Hand-over note: visit to a tool-hire chain

They want a wall printer to rent to decorators and shopfitters: a machine that rolls along an indoor wall and prints a picture on it in upright stripes. Hirers drag it about by whatever sticks up, so the depots must be able to repair it with hand tools.

- **Volume and cost:** 300 a year, at a build cost of €6,000 or less.
- **Picture:** at least 1.5 m tall, with its lower edge no more than 0.5 m above the floor, under a 2.4 m ceiling. Walls up to 5 m long in one run. Stripes must join within 0.3 mm.
- **Output:** 15 m² an hour in a single pass.
- **Walls:** they lean or bulge by up to 40 mm. Skirtings stand out up to 100 mm and are up to 200 mm high.
- **Getting there:** through a door 850 mm wide and 2,000 mm high, over door strips of 15 mm. It may be partly taken down for this. 70 kg at most.
- **Ink:** UV-cured, white and four colours, 1 kg on board.
- **Supply:** 230 V, 250 W.
- **Operator:** it carries the chain's own panel computer (VESA 100, M4, about 2 kg), a keyboard and a mouse. People lean on the keyboard: allow 100 N at the front edge.
- **Safety:** electrical equipment to EN 60204-1, an emergency stop to ISO 13850, and no open nip points.
- **Surroundings:** plaster dust, six hours a day.

Our shop turns, folds, welds, prints plastics, saws, mills and laser-cuts. Our suppliers cast, mould, forge, extrude, spin, plate, coat, die-cut and make circuit boards.

## Design

## What the door, the ceiling and the wall fix

- The ceiling limits the raised carriage as well as the mast. The door limits whatever stays on the wheels.
- The heads must reach past the wheels by more than a skirting's 100 mm, and move in and out by 40 mm plus a safe retreat.
- Moving load: about 6.8 kg of carriage and heads plus 1 kg of ink, so 7.8 × 9.81 = 77 N.
- Abuse case: a hirer drags the machine with 200 N, 1.5 m above the base. That is 300 N m.

## Main choices

| Question | Taken | Rejected | Why it loses |
|---|---|---|---|
| Moving along the wall | Four wheels, the rear pair driven | Floor rail | 5 m of rail must be carried in and levelled at every job |
| Upright | Two posts with rungs | One 30 × 60 post | 300 N m on a foot 30 mm wide pulls 300 / 0.015 = 20 kN on two M8 screws |
| Frame | Bolted slotted aluminium, 1.8 kg/m | Welded steel tube 60 × 30 × 3, 4.0 kg/m | About 15 kg more over 7 m, and depots can't unbolt it |
| Lift | Toothed belt | 16 mm ball screw | Held 1.9 m apart it whips near 560 rpm (15.1 × 10⁷ × 13.5 / 1,900²); 500 mm/s on a 10 mm lead needs 3,000 |
| Lift motor | Halfway up the mast | On top | 3.3 kg at 2.3 m, in the part that comes off at doors |
| Curing | One lamp above the heads | A lamp above and one below | A second 80 W lamp takes a third of the 250 W, and costs more |

With one lamp the machine prints only on the way down. The way up isn't wasted: the heads draw back and a distance sensor maps the wall.

## A ladder that loses its top

The posts stand 280 mm apart, so the 300 N m becomes 300 / 0.28 = 1.1 kN of push and pull. Each foot also sees about 100 N × 0.59 m / 2 = 30 N m. The wall-side post carries the guide rail and ends at 1,650 mm. A 650 mm upper mast continues it, located by two dowels and clamped by three bars in the slots. With it off, the machine is 1,726 mm high over the computer's antennas.

The rail comes in two lengths that meet at 1,470 mm, so the upper one bridges the splice. Both lie against the shoulder of a milled bed.

## Three axes

| Axis | Needed | Available |
|---|---|---|
| Travel | 60 kg: 18 N rolling + 30 N at 0.5 m/s² = 48 N; × 0.0625 m = 3.0 N m | 12 N m rated at the axle |
| Lift | 77 N + 7.8 × 5 m/s² = 116 N | 130 N rated, 200 N peak |
| Feed | About 10 N of rail drag, allowed | 90 N rated |

**Travel.** An 86 mm closed-loop stepper drives through a 5:1 gearbox and a 20:48 belt, 12:1 in all. Both rear wheels are keyed to one 25 mm axle, so they turn together. With half the weight on one wheel, the axle sees 294 N × 102 mm / 1,534 mm³ = 20 MPa at its bearing. A 1,000-line encoder gives 392.7 / (4,000 × 12) = 0.008 mm of floor per count. The machine steps with the carriage at the bottom, where the mast sways least.

**Lift.** The belt is 15 mm wide with steel cords. Preloaded to 100 N, its tight side reaches about 200 N at peak, so an end idler carries about 400 N. The motor's brake holds 6 N m / 0.0223 m = 269 N against 77. Coming down, the carriage returns 77 × 0.5 = 39 W, which a 100 W chopper burns. At full reach the 2.7 kg head box puts 26.5 N × 0.267 m = 7.1 N m on the rail, or 89 N on each of two blocks 80 mm apart.

**Feed.** A 35 mm stepper turns a Tr8x2 screw, and two 12 mm rails guide the head box over 75 mm. A fixed pin in a slot is the hard stop. Drawing back 20 mm for the upward run leaves 55 mm to follow the wall.

## Pieces, and what 300 a year allows

A €10,000 mould spread over 300 housings is €33 each in the first year, before any plastic. So nothing has hard tooling except the gaskets' steel-rule die.

| Family | Material | Process | What it asks of the shape |
|---|---|---|---|
| Frame, masts, rungs | 6063-T6 profile, 30 × 60 | Saw, mill, tap | Square ends, screws into the cores |
| Axles | C45, ground bar | Turn | 25 mm seats left at bar size |
| Axle blocks, slide, stands, belt block | 6061-T6 | Mill | Few set-ups |
| Carriage, end and head plates, 8 mm | 6061-T6 | Laser, then mill or jig | Flat outlines |
| Belt and lift motor brackets, 4 mm | S235 | Laser, bend | Bend radius of one thickness |
| Box chassis and cover | DC01, 1.5 mm | Laser, bend | Open corners |
| Box back, housings, guards, tray | 5052-H32, 1.5 to 3 mm | Laser, bend | The same |
| Pins, collars, spacers, caps | 11SMnPb30 | Turn | Round bar |
| Head shield; gaskets | Acetal; foam | Mill; die-cut | Flat |

Bought: wheels, motors, drivers, supplies, rails, belts, bearings, print heads, lamp, tanks, sensors and the drag chain. The bearings must be ordered sealed (2RS), and the guide blocks have wipers against dust.

## Keyboard and computer

The 3 mm tray sits on a profile bar. 100 N at its front edge acts 144 mm from the weakest line, beside the opening for its clamping tab: 14,400 / 441 mm³ = 33 MPa, without counting the rims, against a yield of about 160. The load lies between the axles, so it can't tip the machine. The computer has a VESA 100 plate on a short arm.

## Cables and stopping

Mains, supplies and drivers sit in a low box on the base. Cables climb through a conduit and a slotted duct, then hang in a drag chain to the carriage. The top switch's lead has a plug at the mast's splice. The stop button hangs on the tray bar; the conduit has no room left for its lead, which climbs in the post's front slot and crosses in a slot under the bar. The stop button cuts the motor supply and the lamp and closes the brake, but leaves the computer on, and only a separate reset restarts the machine.

## Building and servicing

1. Bolt the base; fit axles, travel drive and wheels.
2. Raise the ladder; fit lower rail, guide blocks, upper mast and upper rail.
3. Fit idlers and lift drive, thread the belt, then build up the carriage.
4. Build the box on a bench, bolt it down and lay the cables.
5. Fit tray bar, stop button, tray and computer; test earth and stop circuit; prime the heads.

With the carriage run down onto its lower buffer, so that it can't drop, the upper mast comes off after slackening the belt at its top idler, opening its clamp, unplugging the top switch, and undoing three rail screws and six bar screws. It takes hand tools, but it isn't quick: the top idler's pin ends 1 mm from the mast, so only a thin strip slid into its slot can hold it while its nut is turned. The pin must get a hexagon socket in its threaded end, which the model lacks.

## Check against the brief

- **Cost:** not costed; the parts must be priced against the €6,000 before release. Stock profile, folded sheet and the single lamp serve it.
- **Picture height:** met, about 0.42 to 2.08 m. The nozzles reach lower, but the lamp doesn't.
- **Ceiling:** met, with the raised carriage at 2,387 mm. Only 13 mm remains, so a sagging ceiling needs a lower top limit.
- **5 m run:** to be tested. There is no steering, so the cross-line laser must set the machine parallel within 55 − 40 = 15 mm over the run. If it can't, the wheels need steering.
- **Stripe joints, 0.3 mm:** to be tested for gearbox play and wheel slip, but the floor decides: 0.3 × 510 / 2,080 = 0.07 mm more height under one axle shifts a stripe's top by 0.3 mm. A fine tilt sensor must correct the picture; it isn't in the model yet.
- **15 m² an hour:** the motion allows about 20 (1.5 × 0.033 m² every 9 s). Curing at 500 mm/s is to be tested.
- **40 mm wall error:** met, 55 mm.
- **Skirtings:** met, if the folded outriggers on the wall side stand out less than 161 − 100 = 61 mm past the wheel caps. The caps stay at least 161 mm behind the shield's face, whose lower edge never drops below 240 mm.
- **Door:** met without the outriggers, 743 mm wide with the heads drawn in, 1,726 mm high. Folded, they must stay within the door's 850 mm.
- **Door strips:** met under the travel drive, with 18 mm clear; the outriggers' feet must clear the 15 mm too. Climbing them isn't shown: an axle takes 294 × 40.6 / 47.5 = 251 N of push at hub height, and pushed at the tray the machine tips first. It needs a ramp.
- **Mass:** estimated at 60 kg without outriggers and belt covers, to be weighed with them.
- **Ink:** met, five 200 ml tanks; UV ink is denser than water, so their litre weighs over 1 kg.
- **250 W:** to be measured. Lamp 80, computer 20, boards 20, feed drive 14, brake 7, fan 3 and lifting 39 make 183 W before losses. If it runs over, the lamp must go out on the way up.
- **Computer and 100 N:** met. The tray is high, at 1,330 mm, against a standing elbow's 1,050 or so: the chain must be asked whether that will do, or the bar must come down.
- **EN 60204-1:** to be tested.
- **Emergency stop:** position met. ISO 13850 asks for at least 600 mm above the floor. The control box ends at 455, so the button is on the tray bar, at 1,295. The stop circuit's performance level, c or better, is still to be calculated.
- **Nip points:** partly missed. Idlers and rollers are guarded, but the belt passes open rungs. Fixed covers must keep fingers out on both faces of the ladder; the belt clamp's path past them has to be worked out.
- **Dust:** to be tested. A bare fan would blow plaster dust over the mains parts, so the box draws its air through a filter mat under a snap-on cover. The cooling must be tested with it. Six hours a day are 6 × 3,600 / 9 = 2,400 strokes down and up; the life of belt and moving cables has to be worked out.
- **Depot repair:** met; the frame is bolted throughout.
- **Dragging:** a weak spot. Pulled sideways 1.5 m above the base, the machine tips at about 90 N if its weight is central (540 × 0.28 / 1.64, the weight taken low), and sooner toward the wall, where the carriage hangs. It has to be pulled along its wheels. Against the 200 N drag it needs outriggers all round, with the lines between their feet more than 200 × 1.64 / 540 = 0.61 m from its centre of gravity: it weighs less without ink and upper mast, and leans a little before feet that clear door strips touch the floor. A 200 N pull must settle how much more. The side ones may fold in only where a door frame or the wall would catch it; whether a frame does so before the ladder stands in it is to be tested.

I have yet to put the outriggers, the belt covers, the fine tilt sensor and the idler pin's socket into the model that follows. All four hold up its release.

design.py (build123d, millimetres) builds the pieces and their assembly, and ends with product, the parts list, where each made piece names the folder of its shop programs. Its other words: bodies: what moves as one, the first standing still; joins: how the copies of a body hold; joints: a tree, each at 0 in the pose drawn; stops: copies that meet at the end of a range; couples: gears, screws, belts and cables; rolls: how it runs on the floor; cables: drawn only; order: each copy with the way it comes from, and how far; show: about six seconds of the product at work; along: threaded on before the wire is fixed; yearly: how many are made in a year; spec: the ratings, loads, sizes and flows of such a product; drives: what moves each axis; tools: tool points with their payload; unit: two parts of one bought reducer or screw. Part 1 of 5:

FILE: design.py
"""Wheeled vertical inkjet wall printer. It rolls along y, lifts its carriage along z and feeds its heads toward the wall along x."""

import functools
import math

from build123d import *


PX, NX, PY, NY, PZ, NZ = (1, 0, 0), (-1, 0, 0), (0, 1, 0), (0, -1, 0), (0, 0, 1), (0, 0, -1)
FROM_BASE = (Align.CENTER, Align.CENTER, Align.MIN)
PITCH = {3: 0.5, 4: 0.7, 5: 0.8, 6: 1, 8: 1.25}  # ISO metric coarse
CLEAR = {3: 3.4, 4: 4.5, 5: 5.5, 6: 6.6, 8: 9}  # ISO 273 medium
CLINCH_HOLE, STANDOFF_HOLE = {3: 4.2, 4: 5.4, 6: 8.7}, {3: 4.2, 4: 7.1}
TIGHT, SLIP = 0.02, 0.05  # taken off the seats of bearings and dowels; added to bores that slide onto the axles
SHEET, THIN_PLATE, BRACKET, PLATE = 1.5, 2, 4, 8  # sheet is bent with an inside radius of one thickness
WASHER_T, TOOTHED_T, LUG_T, LUG_L, LUG_AXIS = {5: 1, 8: 1.6}, 0.5, 0.8, 14, 2.2  # plain and toothed washers, ring terminals

# Slotted profile 30 x 60, slot 8
NARROW, WIDE, CORE_D, CORE_AT, PROFILE_R = 30, 60, 6.8, 15, 2
SLOT_FLANK = [(4.1, 0), (4.1, 2.2), (8.25, 2.2), (8.25, 4.75), (4, 9)]  # half width, depth
SLOT_DEPTH = SLOT_FLANK[-1][1]
VOID_QUARTER = [(12.8, 4.7), (9.3, 4.7), (4.8, 9.2)]
CORE_THREAD, JOINT_SINK = 24, (14, SLOT_DEPTH)  # heads bear on the slot's floor, not on its lips
DEEP_GRIP = 20  # a screw across the wide side sinks through the hollow and bears on the last core
DEEP_SINK, WASHER_SINK = (14, WIDE - DEEP_GRIP), (17, WIDE - DEEP_GRIP)
CORES = (-CORE_AT, CORE_AT)

# Base
FRAME_W, FRAME_UNDER, FRAME_FRONT, SIDE_L = 440, 105, -270, 450
FRAME_TOP, FRAME_MID = FRAME_UNDER + NARROW, FRAME_UNDER + NARROW / 2
FRAME_BACK = FRAME_FRONT + SIDE_L + 2 * WIDE
SIDE_X, SIDE_FRONT, CROSS_L = FRAME_W / 2 - WIDE / 2, FRAME_FRONT + WIDE, FRAME_W - 2 * WIDE
FRONT_Y, REAR_Y = FRAME_FRONT + WIDE / 2, FRAME_BACK - WIDE / 2
GUSSET_L, GUSSET_W, GUSSET_T, GUSSET_HOLE = 60, 28, 5, 40

# Wheels and axles
WHEEL_D, WHEEL_W, WHEEL_X, RIM_D, RIM_T, WEB_T, BOSS_D = 125, 50, 235, 113, 6, 8, 54
HUB_DRAFT, TREAD_R = 3, 3
AXLE_Z = WHEEL_D / 2
AXLE_D, SEAT_D, SEAT_PLAY, SEAT_L, AXLE_THREAD = 25, 20, 0.02, WHEEL_W - 1, 20  # unhardened bar, sold ground to h6
WHEEL_KEY, PULLEY_KEY = (6, 6, 32, 3.5), (8, 7, 22, 4)  # DIN 6885 A: width, height, length, depth in the shaft
WHEEL_KEY_AT, HUB_KEYWAY = 24, 12.8
CAP_D, CAP_T = 26, 6
AXLE_BEARING = (25, 47, 12, 32)  # 6005: bore, outside, width, inner ring
WHEEL_BEARING, HUB_LIP_D = (20, 42, 12, 27), 37  # 6004
WHEEL_SPACER_L = WHEEL_W - 2 * WHEEL_BEARING[2]
BLOCK_MID, BLOCK_T, BLOCK_LIP_D, BLOCK_THREAD, BLOCK_SINK = 160, 16, 41, 16, (11, SLOT_DEPTH)
BLOCK_X, BLOCK_H = BLOCK_MID - BLOCK_T / 2, FRAME_UNDER - AXLE_Z
COLLAR_D, COLLAR_L, COLLAR_NOSE_D, COLLAR_NOSE = 40, 14, 31, 2

# Belts HTD 5M, 15 wide; the belts are drawn without their teeth
BELT_PITCH, BELT_W, BELT_BACK, PITCH_LINE = 5, 15, 1.7, 0.57
PULLEY_W, PULLEY_FLANGE, PULLEY_GAP, PULLEY_HUB = 18, 1, 7, 7
MOTOR_TEETH, AXLE_TEETH, LIFT_TEETH = 20, 48, 28


def tip_radius(teeth):
    return round(teeth * BELT_PITCH / 2 / math.pi - PITCH_LINE, 2)


# 86 mm motors (NEMA 34)
MOTOR_SQ, MOTOR_HOLES, MOTOR_PILOT, MOTOR_FLANGE, MOTOR_SHAFT_D, MOTOR_SHAFT_L = 86, 69.6, 73, 10, 14, 32
MOTOR_CORNERS = [(a * MOTOR_HOLES / 2, b * MOTOR_HOLES / 2) for a in (-1, 1) for b in (-1, 1)]
OUTLET_Y, OUTLET_BACK, OUTLET_PITCH = MOTOR_SQ / 2 + 6, 20, 14  # the cable outlet
TRAVEL_MOTOR_L, LIFT_MOTOR_L, BRAKE_D, BRAKE_L = 135, 94, 66, 34
TRAVEL_SEAMS, LIFT_SEAMS = (55, 120), (14, 80)  # behind the face: gearbox, body and end cap
TRAVEL_X, TRAVEL_Y, TRAVEL_Z = 119, 147, 61.5  # the face of the travel motor's gearbox; 420 mm belt
ANGLE_FOOT, ANGLE_WEB, ANGLE_T, ANGLE_ENDS, ANGLE_HOLE_Z, ANGLE_WINDOW = 100, 87, 6, (-68, 88), 56, (94, 3.5)  # 18 clear of the floor
ANGLE_X, ANGLE_MOTOR, PULLEY_KEY_AT = TRAVEL_X - ANGLE_T, FRAME_UNDER - TRAVEL_Z, TRAVEL_X - 20
GUARD_X, GUARD_Y, GUARD_Z, GUARD_FORK, GUARD_HOLES = 30, (-60, 88, 165), (-43, 42.5), 33, [(-50, 0), (50, 0)]  # from the motor's axis
GUARD_THREADS = [(0, ANGLE_MOTOR - z, y) for y, z in GUARD_HOLES]
ANGLE_HOLES = [(SIDE_X + c - ANGLE_X, ANGLE_T, s * ANGLE_HOLE_Z) for c in CORES for s in (-1, 1)]

# Ladder
MAST_X, POST_X, LADDER_Y, LADDER_TOP = SIDE_X - CORE_AT, -105, WIDE / 2, 1650
UPPER_L = 650  # machine and raised carriage stay under a 2.4 m ceiling
POST_L, MAST_TOP = LADDER_TOP - FRAME_TOP, LADDER_TOP + UPPER_L
MAST_IN, MAST_OUT, POST_IN = MAST_X - NARROW / 2, MAST_X + NARROW / 2, POST_X + NARROW / 2
RUNG_L, RUNG_Y = MAST_IN - POST_IN, LADDER_Y + CORE_AT
LOW_RUNG, MID_RUNG, TOP_RUNG = RUNG_ZS = (725, 1280, LADDER_TOP - WIDE / 2)
JOINER_L, JOINER_W, JOINER_T, JOINER_HOLES = 100, 11, 5, (-36, -12, 12, 36)
SPLICE_PIN, SPLICE_DEPTH = (8, 40), 22  # a dowel in each core locates the upper mast
TEE_L, TEE_W, TEE_HOLE, TEE_R, SPARE_TEE_Z = 90, 30, 30, 3, 1560
DUCT_W, DUCT_H, DUCT_WALL, DUCT_Z, DUCT_L, DUCT_SLOT, DUCT_PITCH = 25, 40, 1.5, 605, 1040, 7, 14
DUCT_Y, DUCT_HOLES = LADDER_Y - CORE_AT, (50, 520, 940)
DUCT_EXITS = {"encoder": 36, "motor": 37, "computer": 60, "data": 61, "chain": 69}  # slots where cables leave
GUIDE_X, GUIDE_L, GUIDE_Y0, GUIDE_Y1, GUIDE_H, GUIDE_HOLES = -2, 50, -12, 38, 17, (18, 40)
TIE_W, TIE_T, DUCT_TIES, CHAIN_TIE_Z = 4.6, 1, (47, 65), 1517  # cable ties: through these slots of the duct, and round the chain
RUNG_SCREWS = {"Rung-2": [(x, MID_RUNG - CORE_AT) for x in (50, 128)], "Rung-3": [(x, TOP_RUNG + c) for x in (-24, -4) for c in CORES]}  # spare fixings in the front slots

# Tray and computer
BAR_L, BAR_Z, TRAY_LIFT, ARM_L, COMPUTER_Z = 355, 1295, 20, 90, 1530
BAR_X, BAR_SCREWS = MAST_OUT - BAR_L, (-155, 150)
STOP_AT, STOP_BARREL, STOP_SQ, STOP_DEEP, STOP_EARS, STOP_EAR_T, STOP_LIP = (94, -WIDE, BAR_Z), 22, 60, 50, (-38, 38), 3, 3  # the emergency stop, on the bar's front beside the tray
STOP_GLAND_AT, STOP_GLAND_L, STOP_LEAD_AT = 15, 8, (POST_X, 140)  # its lead leaves the control box in front of the post's slot
TRAY_X, TRAY_W, TRAY_D, TRAY_T, TRAY_RIM, TRAY_BACK, TRAY_Z = -102, 326, 193, 3, 16, -2, BAR_Z + NARROW / 2 + TRAY_LIFT
TRAY_HOLES = [(x, -WIDE / 2 + c, TRAY_T) for x in (-42, 78) for c in CORES]
TAB_X, TAB_W, TAB_L = 40, 26, 26 + TRAY_LIFT
VESA, VESA_PLATE, VESA_BOSS = 100, 120, 5  # VESA 100, M4
VESA_HOLES = [(a * VESA / 2, b * VESA / 2) for a in (-1, 1) for b in (-1, 1)]
COMPUTER_W, COMPUTER_H, COMPUTER_T, SCREEN_W, SCREEN_H = 256, 215, 50, 205, 158
ANTENNA_X, ANTENNA_L, ANTENNA_BACK = 78, 90, 14

# Lift: rail HGR15 with HGH15CA blocks
RAIL_W, RAIL_Z, RAIL_PITCH, RAIL_SEAT, RUNNER_L, RUNNER_W, RUNNER_H, RUNNER_HOLES, RUNNER_Z = 15, 250, 60, 9.7, 61, 34, 28, 26, 40
RAIL_BED = (RAIL_W + 0.04, 1)  # wide, deep: milled along both masts; both rails are pushed against its wall-side shoulder
RAIL_Y, RAIL_JOINT = WIDE - RAIL_BED[1], LADDER_TOP - 3 * RAIL_PITCH  # the upper rail bridges the mast's splice by three screws
LOWER_RAIL_L, UPPER_RAIL_L = RAIL_JOINT - RAIL_Z, 730
LOWER_RAIL_HOLES = [LOWER_RAIL_L - RAIL_PITCH * (k + 0.5) for k in range(20)]
UPPER_RAIL_HOLES = [RAIL_PITCH * (k + 0.5) for k in range(12)]
LIFT_RANGE, BUFFER_D, BUFFER_L = (-10, 1800), 20, 22
BELT_Y, BELT_FACE, LIFT_R = 47, 138, tip_radius(LIFT_TEETH)  # the idler pins stand on the plane x = BELT_FACE
LIFT_Y, LIFT_Z = -105, 1116  # the lift motor's axis
ROLLER_D, ROLLER_FLANGE_D, ROLLER_LIP_D, SPACER_D, SPACER_L = 32, 36, 19, 12, 2.5
IDLER_BEARING = (8, 22, 7, 12.5)  # 608
PIN_HEAD, PIN_SHANK, PIN_RELIEF, PIN_RELIEF_D, PIN_TAIL, PIN_SLOT, PIN_PLAY = 2, 1, 2.5, 6.2, 19, (2, 1.2), 0.03
IDLER_PITCH, IDLER_GAP = SPACER_L + IDLER_BEARING[2], PULLEY_GAP - BRACKET  # a spacer and a bearing; from bracket to wheel
PIN_NECK = 2 * IDLER_PITCH
ROLLER_Y, ROLLER_Z = BELT_Y - LIFT_R - BELT_BACK - ROLLER_D / 2 - LIFT_Y, LIFT_R + BELT_BACK + ROLLER_D / 2  # from the motor's axis
TOP_IDLER, TOP_H, FOOT_IDLER, IDLER_EDGE, FOOT_L, FOOT_HOLE, FOOT_H, FOOT_Y = 36, 115, 42, 15, 42, 28, 125, (-44, 28)
PIN_HOLE, TAKE_UP, JACK_L = 8.2, 10, 30  # a jack screw moves the top idler so far up or down: 40 mm of belt
NIP_Y, NIP_Z = (0.5 - LIFT_Y, 21.5 - LIFT_Y), 60  # the nip guard's flanges end 2 before the belt
DRIVE_FRONT, DRIVE_HALF, DRIVE_STEP, TENSION = -58, 50, 65, 3
EARS, EAR_ZS = ((58, 78), (-106, -66)), (68, -96)  # clear of the roller
PULLEY_COVER_X, ROLLER_COVER_X, COVER_SEAM, ROLLER_COVER_Z = 30, 35, 15, (-84, 56)
PULLEY_COVER_HOLES, ROLLER_COVER_HOLES = [(-50, -15), (-50, 15)], [(60, 41), (78, -62)]
SWITCH_L, SWITCH_W, SWITCH_T, SWITCH_NOSE = 28, 12, 8, 16
MAST_PLUG_X, MAST_PLUG_Y, MAST_PLUG_L = 100, 10, 44  # on the top rung
CHAIN_X, CHAIN_W, CHAIN_T, CHAIN_R, CHAIN_LOOP_Z, CHAIN_PITCH, CHAIN_WALL, CHAIN_PAD, CHAIN_HOLES = -22, 36, 20, 28, 230, 30, 2.5, 2, (-9, 9)
CHAIN_Y = WIDE + CHAIN_PAD + CHAIN_T / 2

# Carriage: sizes from the back of its plate, on the rail's middle, at half height
CARRIAGE_Y, CARRIAGE_Z = RAIL_Y + RUNNER_H + PLATE, 330
CARRIAGE_X0, CARRIAGE_X1, CARRIAGE_H, PLATE_R = -215, 240, 160, 4
SINK_M4, SINK_M3, SINK_CLAMP = (8, 4.4), (6, 3), (8, 2.4)  # counterbores: across, deep
RUNNER_SCREWS = [(a * RUNNER_HOLES / 2, s * RUNNER_Z + b * RUNNER_HOLES / 2) for s in (-1, 1) for a in (-1, 1) for b in (-1, 1)]
CLAMP_X0, CLAMP_X1, CLAMP_H, CLAMP_T, CLAMP_GROOVE = -49.5, -17.5, 84, 6, (3, 2.2)
CLAMP_Y, CLAMP_SCREWS = BELT_Y + LIFT_R - CARRIAGE_Y, [(-41, z) for z in (-33, -11, 11, 33)]
CLAMP_REBATE, CLAMP_GROOVES = CLAMP_X1 - BELT_W - 1, [BELT_PITCH * (k - 7.5) for k in range(16)]
CHAIN_END_Z, CHAIN_BLOCK_H = 15, 20
CHAIN_BLOCK_T = CHAIN_Y + 2 * CHAIN_R - CHAIN_T / 2 - CARRIAGE_Y
CHAIN_SCREWS = [(CHAIN_X - MAST_X + x, CHAIN_END_Z) for x in CHAIN_HOLES]
CASE_X, CASE_Z, CASE_W, CASE_H, CASE_D = -167.5, 42, 95, 213, 44  # the board housing
RACK_X, RACK_Z, RACK_W, RACK_H, RACK_D = -12, 50, 118, 175, 70  # the tank rack
CASE_SCREWS = [(x, z) for x in (-32, 32) for z in (12, 30)]
RACK_SCREWS = [(x, z) for x in (-40, 40) for z in (11, 23)]
LID_LAP, LID_SCREW_Y, LID_SCREW_Z = 18, 10, 25
TANK_PITCH, TANK_NECK_D, TANK_NECK_Y, TANK_OUTLET_Y = 22, 12, 40, 62
TANK_XS = [TANK_PITCH * k for k in range(-2, 3)]
TANK_SPIGOT, VALVE_L, BARB_L, BARB_D, INK_BORE = 8, 18, 6, 3.2, 1.6  # barbs for 4 x 2.5 tube
BOARD_T, BOARD_R, BOARD_LIFT, BOARD_EDGE = 1.6, 2, 8, 4.5
CARRIAGE_BOARD, HEAD_BOARD, CARRIAGE_BOARD_Z, HEAD_BOARD_Z = (86, 100), (86, 60), 90, 175

# Feed: NEMA 14 motor, Tr8x2 lead screw, MGN12 rails with MGN12H blocks
FEED_RANGE, FEED_Y, FEED_LEAD = (-30, 45), 34, 2
FEED_MOTOR_X, FEED_MOTOR_SQ, FEED_MOTOR_L, FEED_HOLES, FEED_PILOT = 37, 35, 34, 26, 22
FEED_CORNERS = [(FEED_Y + a * FEED_HOLES / 2, b * FEED_HOLES / 2) for a in (-1, 1) for b in (-1, 1)]
STAND_H, STAND_W, STAND_HOLES, STAND_THREAD = 54, 40, (-12, 12), 10
THRUST_X, THRUST_T, THRUST_LIP_D, RETAINER_HOLES = 80, 12, 15, (-14, 14)
THRUST_BEARING = (6, 19, 6, 10.2)  # 626
COUPLING_X, COUPLING_L, COUPLING_SCREWS, SHAFT_FLAT, LEAD_END_X, NUT_HOLES = 46, 25, (4, 21), 2, 215, (-8, 8)
LEAD_THREAD = 8.5
WAY_X, WAY_L, WAY_Z, WAY_SEAT, SHOE_X, SHOE_H, SHOE_HOLES = 115, 125, 50, 3.5, 170, 13, 20
WAY_HOLES = [12.5 + 25 * k for k in range(5)]
SHOE_SCREWS = [(SHOE_X + a * SHOE_HOLES / 2, s * WAY_Z + b * SHOE_HOLES / 2) for s in (-1, 1) for a in (-1, 1) for b in (-1, 1)]
STOP_X, STOP_D, STOP_SLOT, FEED_SWITCHES = 205, 6, 7, [(128, 18.5), (227, 18.5)]
STAND_SCREWS = [(x, z) for x in (FEED_MOTOR_X + PLATE / 2, THRUST_X + THRUST_T / 2) for z in STAND_HOLES]
PLATE_TIES = [(-150, 18), (118, -14), (152, -14), (135, -30), (207, -21), (207, 21)]
SPARE_HOLES = [(x, z) for x in (193, 220) for z in (*range(-35, 36, 14), 69)]
HANDLE_AT, HANDLE_SPAN, HANDLE_H, HANDLE_D = (77, 30), 48, 18, 6
HANDLE_SCREWS = [(HANDLE_AT[0] + s * HANDLE_SPAN / 2, HANDLE_AT[1]) for s in (-1, 1)]
WAY_SCREWS = [(WAY_X + x, s * WAY_Z) for s in (-1, 1) for x in WAY_HOLES]

# Head box, from the carriage's datum
SLIDE_X0, SLIDE_X1, HEAD_H, HEAD_Y0, HEAD_Y1 = 145, 277, 156, 11, 149
SLIDE_MID, SLIDE_END_HOLES, EDGE_THREAD = SHOE_H + PLATE / 2, (-66, -22, 22, 66), 10
SLIDE_WINDOWS, TIE_SCREWS = [(264, 44, 16, 18), (266, 0, 14, 24), (264, -44, 16, 18)], [(248, 32), (248, -52)]
END_WINDOW = (94, 76, 120)  # middle, wide, high
SLIDE_PIN, SLIDE_PINS, SLIDE_PIN_DEPTH = (4, 16), (-58, 58), 9  # two dowels square the head plate to the slide
HEAD_COVER_SCREWS, HEAD_COVER_THREAD = [(SLIDE_X0 - PLATE / 2, 30), (SLIDE_X0 - PLATE / 2, 138), (SLIDE_X1 + PLATE / 2, 138)], 6
SWATH, HEADS_Y, HEAD_Z = 33, 89.5, 33
HEADS = [(HEADS_Y + s * SWATH / 2, s * HEAD_Z) for s in (1, -1)]  # white leads colour by one swath
HEAD_FLANGE, HEAD_NOSE, HEAD_BACK, HEAD_FLANGE_T, HEAD_FIX = (70, 60), (40, 52), (36, 46), 4, (29, 18)
HEAD_SCREWS = [(y + s * HEAD_FIX[0], z + s * HEAD_FIX[1]) for y, z in HEADS for s in (-1, 1)]
HEAD_PINS = [(y + s * HEAD_FIX[0], z - s * HEAD_FIX[1]) for y, z in HEADS for s in (-1, 1)]
SHIELD_X, SHIELD_T, SHIELD_H, SHIELD_RECESS, SHIELD_SINK = SLIDE_X1 + PLATE, 22, 160, 6.2, (6, 4)
SHIELD_SCREWS = [(y, z) for y in (30, 126) for z in (-71, 71)]
SPIKES, NOSE_R, GASKET_T, GASKET_RIM = (-15, -5, 5, 15), 4, 3, 5
CAPPER_SIZE, CAPPER_T, CAPPER_CUP, CAPPER_PORT, CAPPER_STOWED, CAPPER_LIFT = (104, 124), 3, 6, 7, (150, 200), 8  # the nozzle cap and its place on the box's side
CAPPER_CUPS, CAPPER_SCREWS = [(y - HEADS_Y, z) for y, z in HEADS], [(s * 40, -s * HEAD_Z) for s in (-1, 1)]
SHIELD_THREADS = [(HEADS_Y + y, z) for y, z in CAPPER_SCREWS]
LAMP_X, LAMP_Y, LAMP_L, LAMP_W, LAMP_H, LAMP_FOOT = 222, HEADS_Y, 120, 86, 38, 4  # its window spans both swaths
LAMP_OUTLET = (15, -28)
LAMP_FEET = [(a * 35, b * 30) for a in (-1, 1) for b in (-1, 1)]

# Wall sensors, from the carriage's datum: they look past the tank rack at the leading head's track, 75 ahead of the shield's upper and lower edge
SENSOR_D, SENSOR_X, SENSOR_Y, SENSOR_Z, SENSOR_L, SENSOR_BACK = 12, -80, HEADS[0][0], SHIELD_H / 2 + 75, 56, 44
SENSOR_ARM_T, SENSOR_ARM_W, SENSOR_FOOT, SENSOR_HOLES = 3, 26, (52, 80), [(-16, 59), (-16, 73)]
SENSOR_SCREWS = [(SENSOR_X + s * x, s * z) for s in (1, -1) for x, z in SENSOR_HOLES]
CARRIAGE_TAPPED_M4 = CHAIN_SCREWS + SENSOR_SCREWS + [(CASE_X + x, CASE_Z + z) for x, z in CASE_SCREWS] + [(RACK_X + x, RACK_Z + z) for x, z in RACK_SCREWS]

# Control box: sizes from the middle of its lower front edge
BOX_Y, BOX_D, BOX_H, BOX_FLANGE, BOX_RETURN, BOX_SHELF, BOX_SOLE = -265, 260, 320, 22, 15, 45, 32
BOX_HALF, BOX_UNDER = FRAME_W / 2 - 0.5, BOX_H - SHEET
LID_XS, LID_EDGE = (-206, -60, 206), 11
FLOOR_SCREWS = [(s * MAST_X, y) for y in (100, BOX_D - 21) for s in (-1, 1)]
SKIRT, SKIRT_Y, SKIRT_SCREWS = 26, (62, 218), (82, 200)
SLIT_W, SLITS, SIDE_SLOT = 2, [(SKIRT_Y[0] - 1, 36), (173, 44)], ((238, 202), 18, 6)  # in the cover's wall side: y and top of each slit; place, length and width
FAN_AT, FAN_SQ, FAN_HOLES, FAN_T, FAN_OPENING, GRILLE_T, MAT_T, MAT_SQ = (-120, 182), 140, 124.5, 25, 134, 2, 6, 138.4
FAN_CORNERS = [(a * FAN_HOLES / 2, b * FAN_HOLES / 2) for a in (-1, 1) for b in (-1, 1)]
INLET_AT, INLET_BARREL = (-118, 58), 28
SUPPLY_XS, SUPPLY_Z, SUPPLY_SIZE = (20, 146), 107, (110, 50, 199)
SUPPLY_HOLES = [(a * 46, b * 73) for a in (-1, 1) for b in (-1, 1)]
TERMINAL_XS, TERMINAL_Z = (-100, 187), 296
DRIVER_XS, DRIVER_Y, DRIVER_SIZE, DRIVER_HOLES, DRIVER_FOOT = (-10, 75), 140, (52, 150, 97), (-70, 70), 3
FILTER_AT, FILTER_HOLES, FLOOR_GLAND_AT = (-130, 150), (-32, 32), (135, 170)
CONTACTOR_AT, CONTACTOR_SIZE, CONTACTOR_HOLES = (135, 100), (45, 52, 57), (-33, 33)
CHOPPER_AT, CHOPPER_SIZE, CHOPPER_HOLES = (-72, 165), (44, 76, 40), (-45, 45)
FLOOR_CABLES = {"motor": (-3.5, 0, 6), "encoder": (3, -2.5, 4.5), "low switch": (3, 3, 3)}  # place in the gland, diameter
EARTH_AT, BOND_AT, SHELL_EARTH_AT, BACK_EARTH_AT, COVER_EARTH_AT, TAG_REACH = (-130, 80), (-100, 80), (-92, 50), (-130, 60), (40, 120), 26
FOOT_NUTS = [(x, y + hole) for (x, y), spots in (*[((x, DRIVER_Y), DRIVER_HOLES) for x in DRIVER_XS], (CONTACTOR_AT, CONTACTOR_HOLES), (CHOPPER_AT, CHOPPER_HOLES)) for hole in spots]
FILTER_NUTS = [(FILTER_AT[0], FILTER_AT[1] + y) for y in FILTER_HOLES]
FLOOR_NUTS, FLOOR_STUDS = FOOT_NUTS + FILTER_NUTS, [EARTH_AT, BOND_AT, SHELL_EARTH_AT]
CONTROL_BOARD, MAIN_BOARD, CONTROL_AT, MAIN_AT = (170, 110), (150, 70), (35, 168), (35, 270)
ROCKERS, ROCKER_HOLE, FUSE_AT, RESET_AT, FUSE_BARREL = [(-185, 260), (-150, 260)], (19.2, 13), (-185, 215), (-150, 215), 12
VENT_L, VENT_W, VENT_PITCH = 56, 4, 10
CONDUIT_X, CONDUIT_Y, CONDUIT_D, CONDUIT_BORE, CONDUIT_SEAT, GLAND_BARREL, COVER_NOTCH = -88, 238, 21, 17, 12, 25, 33
# The middle of each plug, from the middle of its board
CONTROL_PLUGS = {"24 V": (-64, -44), "carriage": (-34, -44), "contactor": (20, -44), "48 V": (68, -44), "stop": (-68, 46), "fan": (-55, 46), "computer switch": (-44, 46),
                 "computer": (-32, 46), "printer": (-16, 46), "top switch": (12, 46), "low switch": (23, 46), "brake": (34, 46), "lift signals": (56, 46),
                 "travel signals": (69, 32), "laser": (72, 16), "reset": (-72, 33)}
CARRIAGE_PLUGS = {"supply": (19, -41), "lamp": (-5, -41), "feed motor": (-24, -41), "upper sensor": (-35, -26), "lower sensor": (-35, -13),
                  "back switch": (-35, 0), "front switch": (-35, 13), "stirrer": (-35, 26), "head board": (0, 43)}
LASER_AT, LASER_REACH, LASER_H, LASER_W = (133, 50), 25, 40, 26
LASER_LEAD_AT, LASER_GROMMET_D = (122, 80), 10


def board_holes(size):
    return [(a * (size[0] / 2 - BOARD_EDGE), b * (size[1] / 2 - BOARD_EDGE)) for a in ((-1, 0, 1) if size == CONTROL_BOARD else (-1, 1)) for b in (-1, 1)]


BACK_STANDOFFS = [(at[0] + x, at[1] + z) for size, at in ((CONTROL_BOARD, CONTROL_AT), (MAIN_BOARD, MAIN_AT)) for x, z in board_holes(size)]
CASE_STANDOFFS = [(x, at + z) for size, at in ((CARRIAGE_BOARD, CARRIAGE_BOARD_Z), (HEAD_BOARD, HEAD_BOARD_Z)) for x, z in board_holes(size)]


# Features that the pieces share

def facing(point, way, along=None):
    """A place whose z axis points that way."""
    return Location(Plane(point, x_dir=along or (PY if way[0] else PX), z_dir=way))


def on_x(x, spots):
    return [(x, y, z) for y, z in spots]


def on_y(y, spots):
    return [(x, y, z) for x, z in spots]


def on_z(z, spots):
    return [(x, y, z) for x, y in spots]


def shifted(spots, by):
    return [tuple(a + b for a, b in zip(spot, by)) for spot in spots]


def pegs(points, way, d, length, mode=Mode.ADD):
    with Locations(*[facing(point, way) for point in points]):
        Cylinder(d / 2, length, align=FROM_BASE, mode=mode)


def holes(points, way, d, depth):
    pegs(points, way, d, depth, Mode.SUBTRACT)


def drill_depth(size, thread):
    return thread + 3 * PITCH[size]


def tapped(points, way, size, thread):
    """Blind threads, drilled three pitches deeper."""
    holes(points, way, size, thread)
    holes(points, way, size - PITCH[size], drill_depth(size, thread))


def counterbored(points, way, size, sink, depth):
    holes(points, way, CLEAR[size], depth)
    holes(points, way, *sink)


def brick(x0, x1, y0, y1, z0, z1, mode=Mode.ADD):
    with Locations(((x0 + x1) / 2, (y0 + y1) / 2, (z0 + z1) / 2)):
        Box(abs(x1 - x0), abs(y1 - y0), abs(z1 - z0), mode=mode)


def outline(points, plane=Plane.XY):
    """A sketch through the points; a third number rounds that corner."""
    with BuildSketch(plane) as sketch:
        turn = sum(a[0] * b[1] - a[1] * b[0] for a, b in zip(points, [*points[1:], points[0]]))
        Polygon(*[point[:2] for point in (points if turn > 0 else points[::-1])], align=None)
        for x, y, radius in (point for point in points if len(point) == 3):
            fillet(sketch.vertices().sort_by_distance((x, y, 0))[0], radius)
    return sketch.sketch


def panes(spots, size, radius, plane=Plane.XY):
    """A sketch of rounded rectangles."""
    with BuildSketch(plane) as sketch:
        with Locations(*spots):
            RectangleRounded(*size, radius)
    return sketch.sketch


def slots(spots, length, width, plane=Plane.XY, turn=0):
    with BuildSketch(plane) as sketch:
        with Locations(*spots):
            SlotOverall(length, width, rotation=turn)
    return sketch.sketch


def turned(points, mode=Mode.ADD):
    """Revolves a section of (radius, z) points about Z."""
    revolve(outline(points, Plane.XZ), Axis.Z, mode=mode)


def band(points, t, plane, radii=None, closed=False):
    """A sketch of a strip t thick along a centre line, bent at each corner with an inside radius (t, if none is given)."""
    points = [Vector(*point) for point in points]
    left = lambda way: Vector(-way.Y, way.X)
    corners = range(len(points)) if closed else range(1, len(points) - 1)
    sides = []
    for side in (t / 2, -t / 2):
        arcs = []
        for k, inside in zip(corners, radii or [t] * len(points)):
            come, go = (points[k] - points[k - 1]).normalized(), (points[(k + 1) % len(points)] - points[k]).normalized()
            hand, radius = math.copysign(1, come.cross(go).Z), inside + t / 2
            centre = points[k] - come * radius + left(come) * hand * radius
            arcs.append([centre + way * (radius - hand * side) for way in (-go, (come - go).normalized(), come)])
        ends = [points[0] + left((points[1] - points[0]).normalized()) * side, points[-1] + left((points[-1] - points[-2]).normalized()) * side]
        stops = [*(p for arc in arcs for p in arc[::2])]
        stops = [*stops[1:], stops[0]] if closed else [ends[0], *stops, ends[1]]
        edges = [Edge.make_line(a, b) for a, b in zip(stops[::2], stops[1::2]) if (a - b).length > 1e-6]
        sides.append((edges + [Edge.make_three_point_arc(*arc) for arc in arcs], ends))
    if closed:
        inner, outer = sorted((Wire(edges) for edges, _ in sides), key=lambda wire: wire.length)
        return plane * Face(outer, [inner])
    return plane * Face(Wire(sides[0][0] + sides[1][0] + [Edge.make_line(a, b) for a, b in zip(sides[0][1], sides[1][1])]))


def fold(points, t, axis, start, end, mode=Mode.ADD, **how):
    """A folded strip that runs along an axis. Its centre line is (y, z) along "x", (x, z) along "y" and (x, y) along "z"."""
    plane, way = {"x": (Plane.YZ.offset(start), PX), "y": (Plane.XZ.offset(-start), PY), "z": (Plane.XY.offset(start), PZ)}[axis]
    extrude(band(points, t, plane, **how), amount=end - start, dir=way, mode=mode)


def hexagon(flats, start, length, mode=Mode.ADD):
    with BuildSketch(Plane.XY.offset(start)) as sketch:
        RegularPolygon(flats / 2, 6, major_radius=False)
    extrude(sketch.sketch, amount=length, mode=mode)


# Profiles: the section lies about Z, its wide side along Y

def profile_outline():
    points = []
    for (nx, ny), reach, half, places in (((1, 0), NARROW / 2, WIDE / 2, CORES), ((0, 1), WIDE / 2, NARROW / 2, (0,)), ((-1, 0), NARROW / 2, WIDE / 2, CORES), ((0, -1), WIDE / 2, NARROW / 2, (0,))):
        face = [(place + along, reach - deep) for place in places for along, deep in [(-w, d) for w, d in SLOT_FLANK] + SLOT_FLANK[::-1]]
        points += [(nx * out - ny * along, ny * out + nx * along) for along, out in face] + [(nx * reach - ny * half, ny * reach + nx * half, PROFILE_R)]
    return points


def profile_void():
    half = VOID_QUARTER + [(-x, y) for x, y in VOID_QUARTER[::-1]]
    return half + [(-x, -y) for x, y in half]


def across_narrow(side, heights, cores=CORES):
    return [(side * NARROW / 2, y, z) for z in heights for y in cores], (-side, 0, 0), 8, JOINT_SINK, NARROW


def across_wide(heights, sink=DEEP_SINK):
    return [(0, WIDE / 2, z) for z in heights], NY, 8, sink, WIDE


# Length, the ends whose cores are tapped M8, and the sets of counterbored cross holes (places, way, screw, counterbore, depth)
PROFILES = {
    "end member": (FRAME_W, (), [([(NARROW / 2, c, FRAME_W / 2 + s * BLOCK_MID) for s in (-1, 1) for c in CORES], NX, 6, BLOCK_SINK, NARROW),
                                 across_wide([FRAME_W / 2 + s * SIDE_X + c for s in (-1, 1) for c in CORES])]),
    "side member": (SIDE_L, ("start", "end"), [across_narrow(-1, [LADDER_Y + c - SIDE_FRONT for c in CORES], [-CORE_AT])]),
    "cross member": (CROSS_L, (), [across_narrow(-1, [POST_X + CROSS_L / 2])]),
    "lower mast": (POST_L, ("start",), [across_narrow(1, [z + c - FRAME_TOP for z in (LOW_RUNG, MID_RUNG) for c in CORES], [CORE_AT])]),
    "upper mast": (UPPER_L, ("end",), []),
    "post": (POST_L, ("start",), [across_narrow(-1, [z + c - FRAME_TOP for z in RUNG_ZS for c in CORES], [CORE_AT]), across_wide([COMPUTER_Z + c - FRAME_TOP for c in CORES])]),
    "rung": (RUNG_L, ("start", "end"), []),
    "tray bar": (BAR_L, ("end",), [across_wide([POST_X - BAR_X], WASHER_SINK)]),
    "computer arm": (ARM_L, ("start", "end"), []),
}


def profile(name):
    length, ends, cross_holes = PROFILES[name]
    with BuildPart() as part:
        extrude(outline(profile_outline()), amount=length)
        extrude(outline(profile_void()), amount=length, mode=Mode.SUBTRACT)
        holes([(0, c, 0) for c in CORES], PZ, CORE_D, length)
        for end in ends:
            holes([(0, c, length if end == "end" else 0) for c in CORES], NZ if end == "end" else PZ, 8, CORE_THREAD)
        for screws in cross_holes:
            counterbored(*screws)
    return part.part


def make_end_member():
    return profile("end member")


def make_side_member():
    return profile("side member")


def make_cross_member():
    return profile("cross member")


def mast(name, splice, way, bore):
    """A profile with the rail's bed along its back, and its cores reamed for dowels at the splice."""
    width, depth = RAIL_BED
    with BuildPart() as part:
        add(profile(name))
        brick(-width / 2, width / 2, WIDE / 2 - depth, WIDE / 2, 0, PROFILES[name][0], Mode.SUBTRACT)
        holes([(0, c, splice) for c in CORES], way, bore, SPLICE_DEPTH)
    return part.part


def make_lower_mast():
    return mast("lower mast", POST_L, NZ, SPLICE_PIN[0] - TIGHT)


def make_upper_mast():
    return mast("upper mast", 0, PZ, SPLICE_PIN[0] + TIGHT)


def make_post():
    return profile("post")


def make_rung():
    return profile("rung")


def make_tray_bar():
    return profile("tray bar")


def make_computer_arm():
    return profile("computer arm")


def make_joining_bar():
    """Lies under a slot's lips across the mast's joint; its screws jack it against them."""
    with BuildPart() as part:
        brick(-JOINER_L / 2, JOINER_L / 2, -JOINER_W / 2, JOINER_W / 2, -JOINER_T / 2, JOINER_T / 2)
        holes([(x, 0, JOINER_T / 2) for x in JOINER_HOLES], NZ, 5, JOINER_T)
    return part.part


def make_tee_plate():
    half, stem = TEE_W / 2, -TEE_W / 2 - WIDE
    upper = [(half, TEE_L / 2, TEE_R), (-half, TEE_L / 2, TEE_R), (-half, half, TEE_R), (stem, half, TEE_R)]
    with BuildPart() as part:
        extrude(outline(upper + [(x, -y, r) for x, y, r in upper[::-1]]), amount=BRACKET)
        holes([(0, s * TEE_HOLE, 0) for s in (-1, 1)], PZ, CLEAR[6], BRACKET)
        holes([(stem + WIDE / 2 + c, 0, 0) for c in CORES], PZ, CLEAR[8], BRACKET)
    return part.part


# Running gear

def axle_section():
    shoulder, end, seat = WHEEL_X, WHEEL_X + SEAT_L, (SEAT_D - SEAT_PLAY) / 2
    return [(AXLE_D / 2, shoulder - 0.5), (AXLE_D / 2 - 0.5, shoulder), (seat, shoulder), (seat, end - 1), (seat - 1, end), (0, end)]


def keyway(key, at, radius):
    width, _, length, depth = key
    extrude(slots([(0, z) for z in at], length, width, Plane.YZ.offset(radius - depth), 90), amount=2 * depth, mode=Mode.SUBTRACT)


def axle(driven):
    with BuildPart() as part:
        turned([(r, -z) for r, z in axle_section()[::-1]] + axle_section())
        if driven:
            keyway(WHEEL_KEY, [s * (WHEEL_X + WHEEL_KEY_AT) for s in (-1, 1)], SEAT_D / 2)
            keyway(PULLEY_KEY, [PULLEY_KEY_AT], AXLE_D / 2)
        tapped([(0, 0, WHEEL_X + SEAT_L)], NZ, 8, AXLE_THREAD)
        tapped([(0, 0, -WHEEL_X - SEAT_L)], PZ, 8, AXLE_THREAD)
    return part.part


def make_front_axle():
    return axle(driven=False)


def make_drive_axle():
    return axle(driven=True)


def hub_dish(face, web):
    """The cast recess between boss and rim, from a face of the wheel to its web."""
    lean, out = abs(face - web) * math.tan(math.radians(HUB_DRAFT)), math.copysign(4, face - web)
    spread = out / (face - web) * lean
    return [(BOSS_D / 2 - spread, face + out), (BOSS_D / 2 + lean, web, 4), (RIM_D / 2 - RIM_T - lean, web, 4), (RIM_D / 2 - RIM_T + spread, face + out)]


HUB_DISHES = [hub_dish(0, (WHEEL_W - WEB_T) / 2), hub_dish(WHEEL_W, (WHEEL_W + WEB_T) / 2)]


def hub(bore):
    """The centre of a stock wheel; driven and free wheels differ in the section of their bore."""
    turned([(RIM_D / 2, 0), (RIM_D / 2, WHEEL_W), *bore])
    for dish in HUB_DISHES:
        turned(dish, Mode.SUBTRACT)


def make_drive_hub():
    bore = SEAT_D / 2
    with BuildPart() as part:
        hub([(bore, WHEEL_W), (bore, 0.5), (bore + 0.5, 0)])
        brick(0, HUB_KEYWAY, -WHEEL_KEY[0] / 2, WHEEL_KEY[0] / 2, 0, WHEEL_W, Mode.SUBTRACT)
    return part.part


def make_front_hub():
    seat, deep = (WHEEL_BEARING[1] - TIGHT) / 2, WHEEL_BEARING[2]
    near = [(HUB_LIP_D / 2, deep), (seat, deep), (seat, 0.5), (seat + 0.5, 0)]
    with BuildPart() as part:
        hub([(r, WHEEL_W - z) for r, z in near[::-1]] + near)
    return part.part


def make_wheel_spacer():
    """Stands between the inner rings of a front wheel"""
    with BuildPart() as part:
        Cylinder(AXLE_D / 2, WHEEL_SPACER_L, align=FROM_BASE)
        Hole((SEAT_D + 0.5) / 2)
    return part.part


def make_tyre():
    with BuildPart() as part:
        turned([(RIM_D / 2, 0), (WHEEL_D / 2, 0, TREAD_R), (WHEEL_D / 2, WHEEL_W, TREAD_R), (RIM_D / 2, WHEEL_W)])
    return part.part


CAP_SINK = 17.92  # ISO 10642 M8


def make_wheel_cap():
    with BuildPart() as part:
        turned([(CLEAR[8] / 2, 0), (CAP_D / 2, 0), (CAP_D / 2, CAP_T - 1), (CAP_D / 2 - 1, CAP_T), (CAP_SINK / 2, CAP_T), (CLEAR[8] / 2, CAP_T - (CAP_SINK - CLEAR[8]) / 2)])
    return part.part


COLLAR_SCREW_Z = (COLLAR_L - COLLAR_NOSE) / 2


def make_collar():
    """Its nose bears on a bearing's inner ring."""
    bore, back = (AXLE_D + SLIP) / 2, COLLAR_L - COLLAR_NOSE
    with BuildPart() as part:
        turned([(bore, 0), (COLLAR_D / 2, 0), (COLLAR_D / 2, back - 0.5), (COLLAR_D / 2 - 0.5, back), (COLLAR_NOSE_D / 2, back), (COLLAR_NOSE_D / 2, COLLAR_L), (bore + 0.5, COLLAR_L), (bore, COLLAR_L - 0.5)])
        holes([(0, 0, COLLAR_SCREW_Z)], PX, 6, COLLAR_D)
    return part.part


def block(bore, deep):
    """Hangs an axle under an end member."""
    with BuildSketch(Plane.YZ) as face:
        Circle(WIDE / 2)
        Rectangle(WIDE, BLOCK_H, align=(Align.CENTER, Align.MIN))
    extrude(face.sketch, amount=BLOCK_T)
    with Locations(Rot(0, 90, 0)):
        Cone(bore / 2 + 0.5, bore / 2, 0.5, align=FROM_BASE, mode=Mode.SUBTRACT)
    holes([(0, 0, 0)], PX, bore, deep)
    tapped([(BLOCK_T / 2, c, BLOCK_H) for c in CORES], NZ, 6, BLOCK_THREAD)


def make_bearing_block():
    with BuildPart() as part:
        block(AXLE_BEARING[1] - TIGHT, AXLE_BEARING[2])
        holes([(0, 0, 0)], PX, BLOCK_LIP_D, BLOCK_T)
    return part.part


def make_axle_block():
    with BuildPart() as part:
        block(AXLE_D + SLIP, BLOCK_T)
        holes([(BLOCK_T / 2, 0, 0)], NZ, 6, WIDE)
    return part.part


def make_motor_angle():
    """Hangs the travel motor under the frame; it slides in the slots to tension the belt. The motor reaches up through its foot."""
    with BuildPart() as part:
        extrude(outline([(0, 0), (ANGLE_FOOT, 0), (ANGLE_FOOT, ANGLE_T), (ANGLE_T, ANGLE_T), (ANGLE_T, ANGLE_WEB), (0, ANGLE_WEB)], Plane.XY.offset(ANGLE_ENDS[0])), amount=ANGLE_ENDS[1] - ANGLE_ENDS[0])
        extrude(panes([(ANGLE_T + ANGLE_FOOT, 0)], (2 * ANGLE_FOOT, ANGLE_WINDOW[0]), ANGLE_WINDOW[1], Plane.XZ), amount=-ANGLE_T, mode=Mode.SUBTRACT)
        holes([(0, ANGLE_MOTOR, 0)], PX, MOTOR_PILOT + 0.1, ANGLE_T)
        holes(on_x(0, shifted(MOTOR_CORNERS, (ANGLE_MOTOR, 0))), PX, CLEAR[5], ANGLE_T)
        holes(GUARD_THREADS, PX, 4, ANGLE_T)
        holes(ANGLE_HOLES, NY, CLEAR[6], ANGLE_T)
    return part.part


def make_belt_guard():
    """Keeps fingers out of the travel belt; its fork straddles the rear axle"""
    t = SHEET
    face, (front, step, back), (low, top) = -GUARD_X - t / 2, GUARD_Y, GUARD_Z
    sole = [(face, low + t / 2), (-0.5, low + t / 2)]
    with BuildPart() as part:
        fold([(-0.5, top - t / 2), (face, top - t / 2), *sole], t, "y", front + 2 * t + 0.5, step)
        fold([(face, top - 3 * t), *sole], t, "y", step, back)
        fold([(face, step), (face, front + t / 2), (-0.5, front + t / 2)], t, "z", low + 2 * t + 0.5, top - 2 * t - 0.5)
        extrude(slots([(back, AXLE_Z - TRAVEL_Z)], 2 * (back + TRAVEL_Y - REAR_Y) + GUARD_FORK, GUARD_FORK, Plane.YZ.offset(-GUARD_X)), amount=-t, mode=Mode.SUBTRACT)
        holes(on_x(-GUARD_X, GUARD_HOLES), NX, CLEAR[4], t)
    return part.part


# Lift drive

def make_lift_motor_plate():
    t, wall = BRACKET, -LIFT_Y
    root, relief, tongue = wall - 2 * t, wall - 3 * t, ROLLER_Y + 12
    (top0, top1), (low0, low1) = EARS
    with BuildPart() as part:
        extrude(outline([(DRIVE_FRONT, -DRIVE_HALF, t), (DRIVE_STEP, -DRIVE_HALF, t), (DRIVE_STEP, low0, t), (root, low0), (root, low1), (relief, low1, 2), (relief, -DRIVE_HALF, 2),
                         (tongue, -DRIVE_HALF, t), (tongue, DRIVE_HALF, t), (relief, DRIVE_HALF, 2), (relief, top0, 2), (root, top0), (root, top1), (root - 12, top1, t),
                         (DRIVE_STEP - 10, DRIVE_HALF, t), (DRIVE_FRONT, DRIVE_HALF, t)], Plane.YZ), amount=-t)
        for ear in EARS:
            fold([(-t / 2, relief), (-t / 2, wall - t / 2), (MAST_OUT - BELT_FACE, wall - t / 2)], t, "z", *ear)
        holes([(MAST_X - BELT_FACE, wall, z) for z in EAR_ZS], NY, CLEAR[6], t)
        extrude(slots([(0, 0)], MOTOR_PILOT + 0.4 + 2 * TENSION, MOTOR_PILOT + 0.4, Plane.YZ), amount=-t, mode=Mode.SUBTRACT)
        extrude(slots(MOTOR_CORNERS, CLEAR[5] + 2 * TENSION, CLEAR[5], Plane.YZ), amount=-t, mode=Mode.SUBTRACT)
        holes([(0, ROLLER_Y, s * ROLLER_Z) for s in (-1, 1)], NX, PIN_HOLE, t)
        holes(on_x(0, PULLEY_COVER_HOLES + ROLLER_COVER_HOLES), NX, 4, t)
    return part.part


def make_pulley_cover():
    t = SHEET
    face, front, half = PULLEY_COVER_X + t / 2, DRIVE_FRONT - 2, DRIVE_HALF + 2
    with BuildPart() as part:
        fold([(0.5, half - t / 2), (face, half - t / 2), (face, t / 2 - half), (0.5, t / 2 - half)], t, "y", front + 2 * t + 0.5, COVER_SEAM)
        fold([(face, COVER_SEAM), (face, front + t / 2), (0.5, front + t / 2)], t, "z", 2 * t + 0.5 - half, half - 2 * t - 0.5)
        brick(0.5, PULLEY_COVER_X - t, COVER_SEAM, ROLLER_Y - ROLLER_FLANGE_D / 2, -half, t - half)  # its floor runs on to the lower roller
        holes(on_x(PULLEY_COVER_X, PULLEY_COVER_HOLES), PX, CLEAR[4], t)
    return part.part


def make_roller_cover():
    t = SHEET
    face, (low, top) = ROLLER_COVER_X + t / 2, ROLLER_COVER_Z
    with BuildPart() as part:
        fold([(0.5, top - t / 2), (face, top - t / 2), (face, low)], t, "y", COVER_SEAM - 3, -LIFT_Y - 5)
        holes(on_x(ROLLER_COVER_X, ROLLER_COVER_HOLES), PX, CLEAR[4], t)
    return part.part


def make_nip_guard():
    """Closes the wedges where the belt runs onto the two rollers; the nuts of their pins hold it"""
    t, (front, back) = SHEET, NIP_Y
    web, edge, tip = -BRACKET - t / 2, NIP_Z + t / 2, MAST_IN - BELT_FACE - 0.5
    with BuildPart() as part:
        fold([(tip, edge), (web, edge), (web, -edge), (tip, -edge)], t, "y", front, back)
        holes([(-BRACKET, ROLLER_Y, s * ROLLER_Z) for s in (-1, 1)], NX, PIN_HOLE, t)
    return part.part


def make_top_bracket():
    """Caps the mast and keeps fingers from where the belt runs onto the upper idler, whose pin slides in its slot"""
    t, face, pin = BRACKET, BELT_FACE - MAST_X, BELT_Y - LADDER_Y
    with BuildPart() as part:
        fold([(face - t / 2, -TOP_H), (face - t / 2, t / 2), (NARROW / 2, t / 2)], t, "y", -WIDE / 2, pin + FOOT_Y[1])
        holes([(0, c, 0) for c in CORES], PZ, CLEAR[8], t)
        extrude(slots([(pin, -TOP_IDLER)], PIN_HOLE + 2 * TAKE_UP, PIN_HOLE, Plane.YZ.offset(face), 90), amount=-t, mode=Mode.SUBTRACT)
    return part.part


JACK_AT = (IDLER_GAP + PULLEY_W / 2, 0, TOP_IDLER + TAKE_UP + 2 * BRACKET)  # over the belt, from the idler's pin


def make_tension_plate():
    """Carries the upper idler's pin. Its jack screw stands on the top bracket and lifts it; the pin's nut then locks it"""
    t, (x, _, top) = BRACKET, JACK_AT
    with BuildPart() as part:
        fold([(-1.5 * t, -IDLER_EDGE), (-1.5 * t, top - t / 2), (x + 10, top - t / 2)], t, "y", -IDLER_EDGE, IDLER_EDGE)
        holes([(-t, 0, 0)], NX, PIN_HOLE, t)
        holes([JACK_AT], NZ, 6, t)
    return part.part


FOOT_HOLES = [(-FOOT_HOLE, LADDER_Y + c - BELT_Y, 0) for c in CORES]


def make_foot_bracket():
    """Carries the lower idler, and keeps fingers from where the belt runs onto it"""
    t, (front, back) = BRACKET, FOOT_Y
    with BuildPart() as part:
        fold([(-FOOT_L, t / 2), (-t / 2, t / 2), (-t / 2, FOOT_IDLER)], t, "y", front, WIDE - BELT_Y)
        extrude(outline([(front, 4 * t), (back, 4 * t, t), (back, FOOT_H, t), (front, FOOT_H, t)], Plane.YZ), amount=-t)
        holes(FOOT_HOLES, PZ, CLEAR[6], t)
        holes([(0, 0, FOOT_IDLER)], NX, PIN_HOLE, t)
    return part.part


def idler_bore():
    """A seat from each side, with a lip that the two outer rings hold between them."""
    seat, lip, near = (IDLER_BEARING[1] - TIGHT / 2) / 2, ROLLER_LIP_D / 2, IDLER_PITCH - IDLER_GAP
    far = near + SPACER_L
    return [(seat + 0.5, PULLEY_W), (seat, PULLEY_W - 0.5), (seat, far), (lip, far), (lip, near), (seat, near), (seat, 0.5), (seat + 0.5, 0)]


def make_roller():
    rim, flange = ROLLER_D / 2, ROLLER_FLANGE_D / 2
    with BuildPart() as part:
        turned([(flange, 0), (flange, PULLEY_FLANGE), (rim, PULLEY_FLANGE), (rim, PULLEY_W - PULLEY_FLANGE), (flange, PULLEY_W - PULLEY_FLANGE), (flange, PULLEY_W), *idler_bore()])
    return part.part


def make_idler_pin():
    """Its shank slides through two bearings; so does its thread, M8-6g, whose crests lie 0.03 or more under size."""
    screw, shank, head, top = IDLER_BEARING[0] / 2, (IDLER_BEARING[0] - PIN_PLAY) / 2, SPACER_D / 2, PIN_NECK + PIN_HEAD
    with BuildPart() as part:
        turned([(0, -PIN_TAIL), (screw - 1, -PIN_TAIL), (screw, 1 - PIN_TAIL), (screw, -PIN_SHANK - PIN_RELIEF), (PIN_RELIEF_D / 2, -PIN_SHANK - PIN_RELIEF), (PIN_RELIEF_D / 2, -PIN_SHANK),
                (shank, -PIN_SHANK), (shank, PIN_NECK), (head, PIN_NECK), (head, top), (0, top)])
        brick(-head, head, -PIN_SLOT[0] / 2, PIN_SLOT[0] / 2, top - PIN_SLOT[1], top, Mode.SUBTRACT)
    return part.part


def make_idler_spacer():
    with BuildPart() as part:
        Cylinder(SPACER_D / 2, SPACER_L, align=FROM_BASE)
        Hole(PIN_HOLE / 2)
    return part.part


def make_chain_guide():
    t = THIN_PLATE
    with BuildPart() as part:
        fold([(t / 2, GUIDE_H), (t / 2, t / 2), (GUIDE_L, t / 2)], t, "y", GUIDE_Y0, GUIDE_Y1)
        holes([(x, 0, 0) for x in GUIDE_HOLES], PZ, CLEAR[6], t)
    return part.part

# Tray and computer mount

def make_tray():
    """A rim all round keeps keyboard and mouse on it. A tab, lanced from its floor, is clamped to the bar's front slot."""
    t, half, front = TRAY_T, TRAY_W / 2, TRAY_BACK - TRAY_D
    root = -WIDE + t
    with BuildPart() as part:
        fold([(t / 2 - half, TRAY_RIM), (t / 2 - half, t / 2), (half - t / 2, t / 2), (half - t / 2, TRAY_RIM)], t, "y", front + 2 * t + 0.5, TRAY_BACK - 2 * t - 0.5)
        fold([(front + t / 2, TRAY_RIM), (front + t / 2, t / 2), (TRAY_BACK - t / 2, t / 2), (TRAY_BACK - t / 2, TRAY_RIM)], t, "x", 2 * t + 0.5 - half, half - 2 * t - 0.5)
        brick(TAB_X - TAB_W / 2 - 3, TAB_X + TAB_W / 2 + 3, root - TAB_L - 8, root + 2 * t, 0, t, Mode.SUBTRACT)
        fold([(root + 3 * t, t / 2), (-WIDE - t / 2, t / 2), (-WIDE - t / 2, -TAB_L)], t, "x", TAB_X - TAB_W / 2, TAB_X + TAB_W / 2)
        holes([(TAB_X, -WIDE, BAR_Z - TRAY_Z)], NY, CLEAR[6], t)
        holes(TRAY_HOLES, NZ, CLEAR[6], t)
    return part.part


def make_computer_plate():
    with BuildPart() as part:
        extrude(panes([(0, 0)], (VESA_PLATE, VESA_PLATE), 8), amount=BRACKET)
        holes(on_z(0, VESA_HOLES), PZ, CLEAR[4], BRACKET)
        holes([(0, c, 0) for c in CORES], PZ, CLEAR[8], BRACKET)
    return part.part


# Control box

FRONT_HOLES = shifted(FAN_CORNERS, FAN_AT) + [(x + a, SUPPLY_Z + b) for x in SUPPLY_XS for a, b in SUPPLY_HOLES] + [(x, TERMINAL_Z) for x in TERMINAL_XS]
BOX_STRIP = BOX_HALF - 2 * SHEET - 0.5


def box_wall(y, way):
    """The returns at both sides of the front or back wall."""
    t = SHEET
    fold([(t / 2 - BOX_HALF, y + way * BOX_RETURN), (t / 2 - BOX_HALF, y + way * t / 2), (BOX_HALF - t / 2, y + way * t / 2), (BOX_HALF - t / 2, y + way * BOX_RETURN)], t, "z", 4 * t, BOX_UNDER - 3 * t)


def make_box_chassis():
    t = SHEET
    with BuildPart() as part:
        fold([(BOX_FLANGE, BOX_UNDER - t / 2), (t / 2, BOX_UNDER - t / 2), (t / 2, t / 2), (BOX_D, t / 2)], t, "x", -BOX_STRIP, BOX_STRIP)
        box_wall(0, 1)
        holes(on_y(0, FRONT_HOLES), PY, CLEAR[4], t)
        for at, d in ((FAN_AT, FAN_OPENING), (INLET_AT, INLET_BARREL + 0.5)):
            holes(on_y(0, [at]), PY, d, t)
        holes([(x, LID_EDGE, BOX_UNDER) for x in LID_XS], NZ, CLINCH_HOLE[4], t)
        for spots, d in ((FLOOR_SCREWS, CLEAR[6]), (FLOOR_NUTS, CLINCH_HOLE[4]), (FLOOR_STUDS, 4), ([FLOOR_GLAND_AT], GLAND_BARREL + 0.5)):
            holes(on_z(0, spots), PZ, d, t)
    return part.part


def make_box_back():
    t, wall = SHEET, Plane.XZ.offset(-BOX_D)
    with BuildPart() as part:
        fold([(BOX_D - BOX_SHELF, BOX_UNDER - t / 2), (BOX_D - t / 2, BOX_UNDER - t / 2), (BOX_D - t / 2, 1.5 * t), (BOX_D - BOX_SOLE, 1.5 * t)], t, "x", -BOX_STRIP, BOX_STRIP)
        box_wall(BOX_D, -1)
        holes([(x, BOX_D - LID_EDGE, BOX_UNDER) for x in LID_XS], NZ, CLINCH_HOLE[4], t)
        holes([(CONDUIT_X, CONDUIT_Y, BOX_UNDER)], NZ, GLAND_BARREL + 0.5, t)
        holes(on_z(t, FLOOR_SCREWS[2:]), PZ, CLEAR[6], t)
        holes(on_y(BOX_D, BACK_STANDOFFS), NY, STANDOFF_HOLE[3], t)
        holes(on_y(BOX_D, [FUSE_AT, RESET_AT]), NY, FUSE_BARREL + 0.5, t)
        holes(on_y(BOX_D, [BACK_EARTH_AT]), NY, 4, t)
        holes(on_y(BOX_D, [STOP_LEAD_AT]), NY, LASER_GROMMET_D, t)
        extrude(panes(ROCKERS, ROCKER_HOLE, 0.3, wall), amount=t, mode=Mode.SUBTRACT)
        extrude(slots([(x, 40 + VENT_PITCH * k) for x, rows in ((-40, 6), (30, 6), (100, 6), (170, 20)) for k in range(rows)], VENT_L, VENT_W, wall), amount=t, mode=Mode.SUBTRACT)
    return part.part


CAPPER_STANDOFFS = [(CAPPER_STOWED[0] - y, CAPPER_STOWED[1] + z) for y, z in CAPPER_SCREWS]
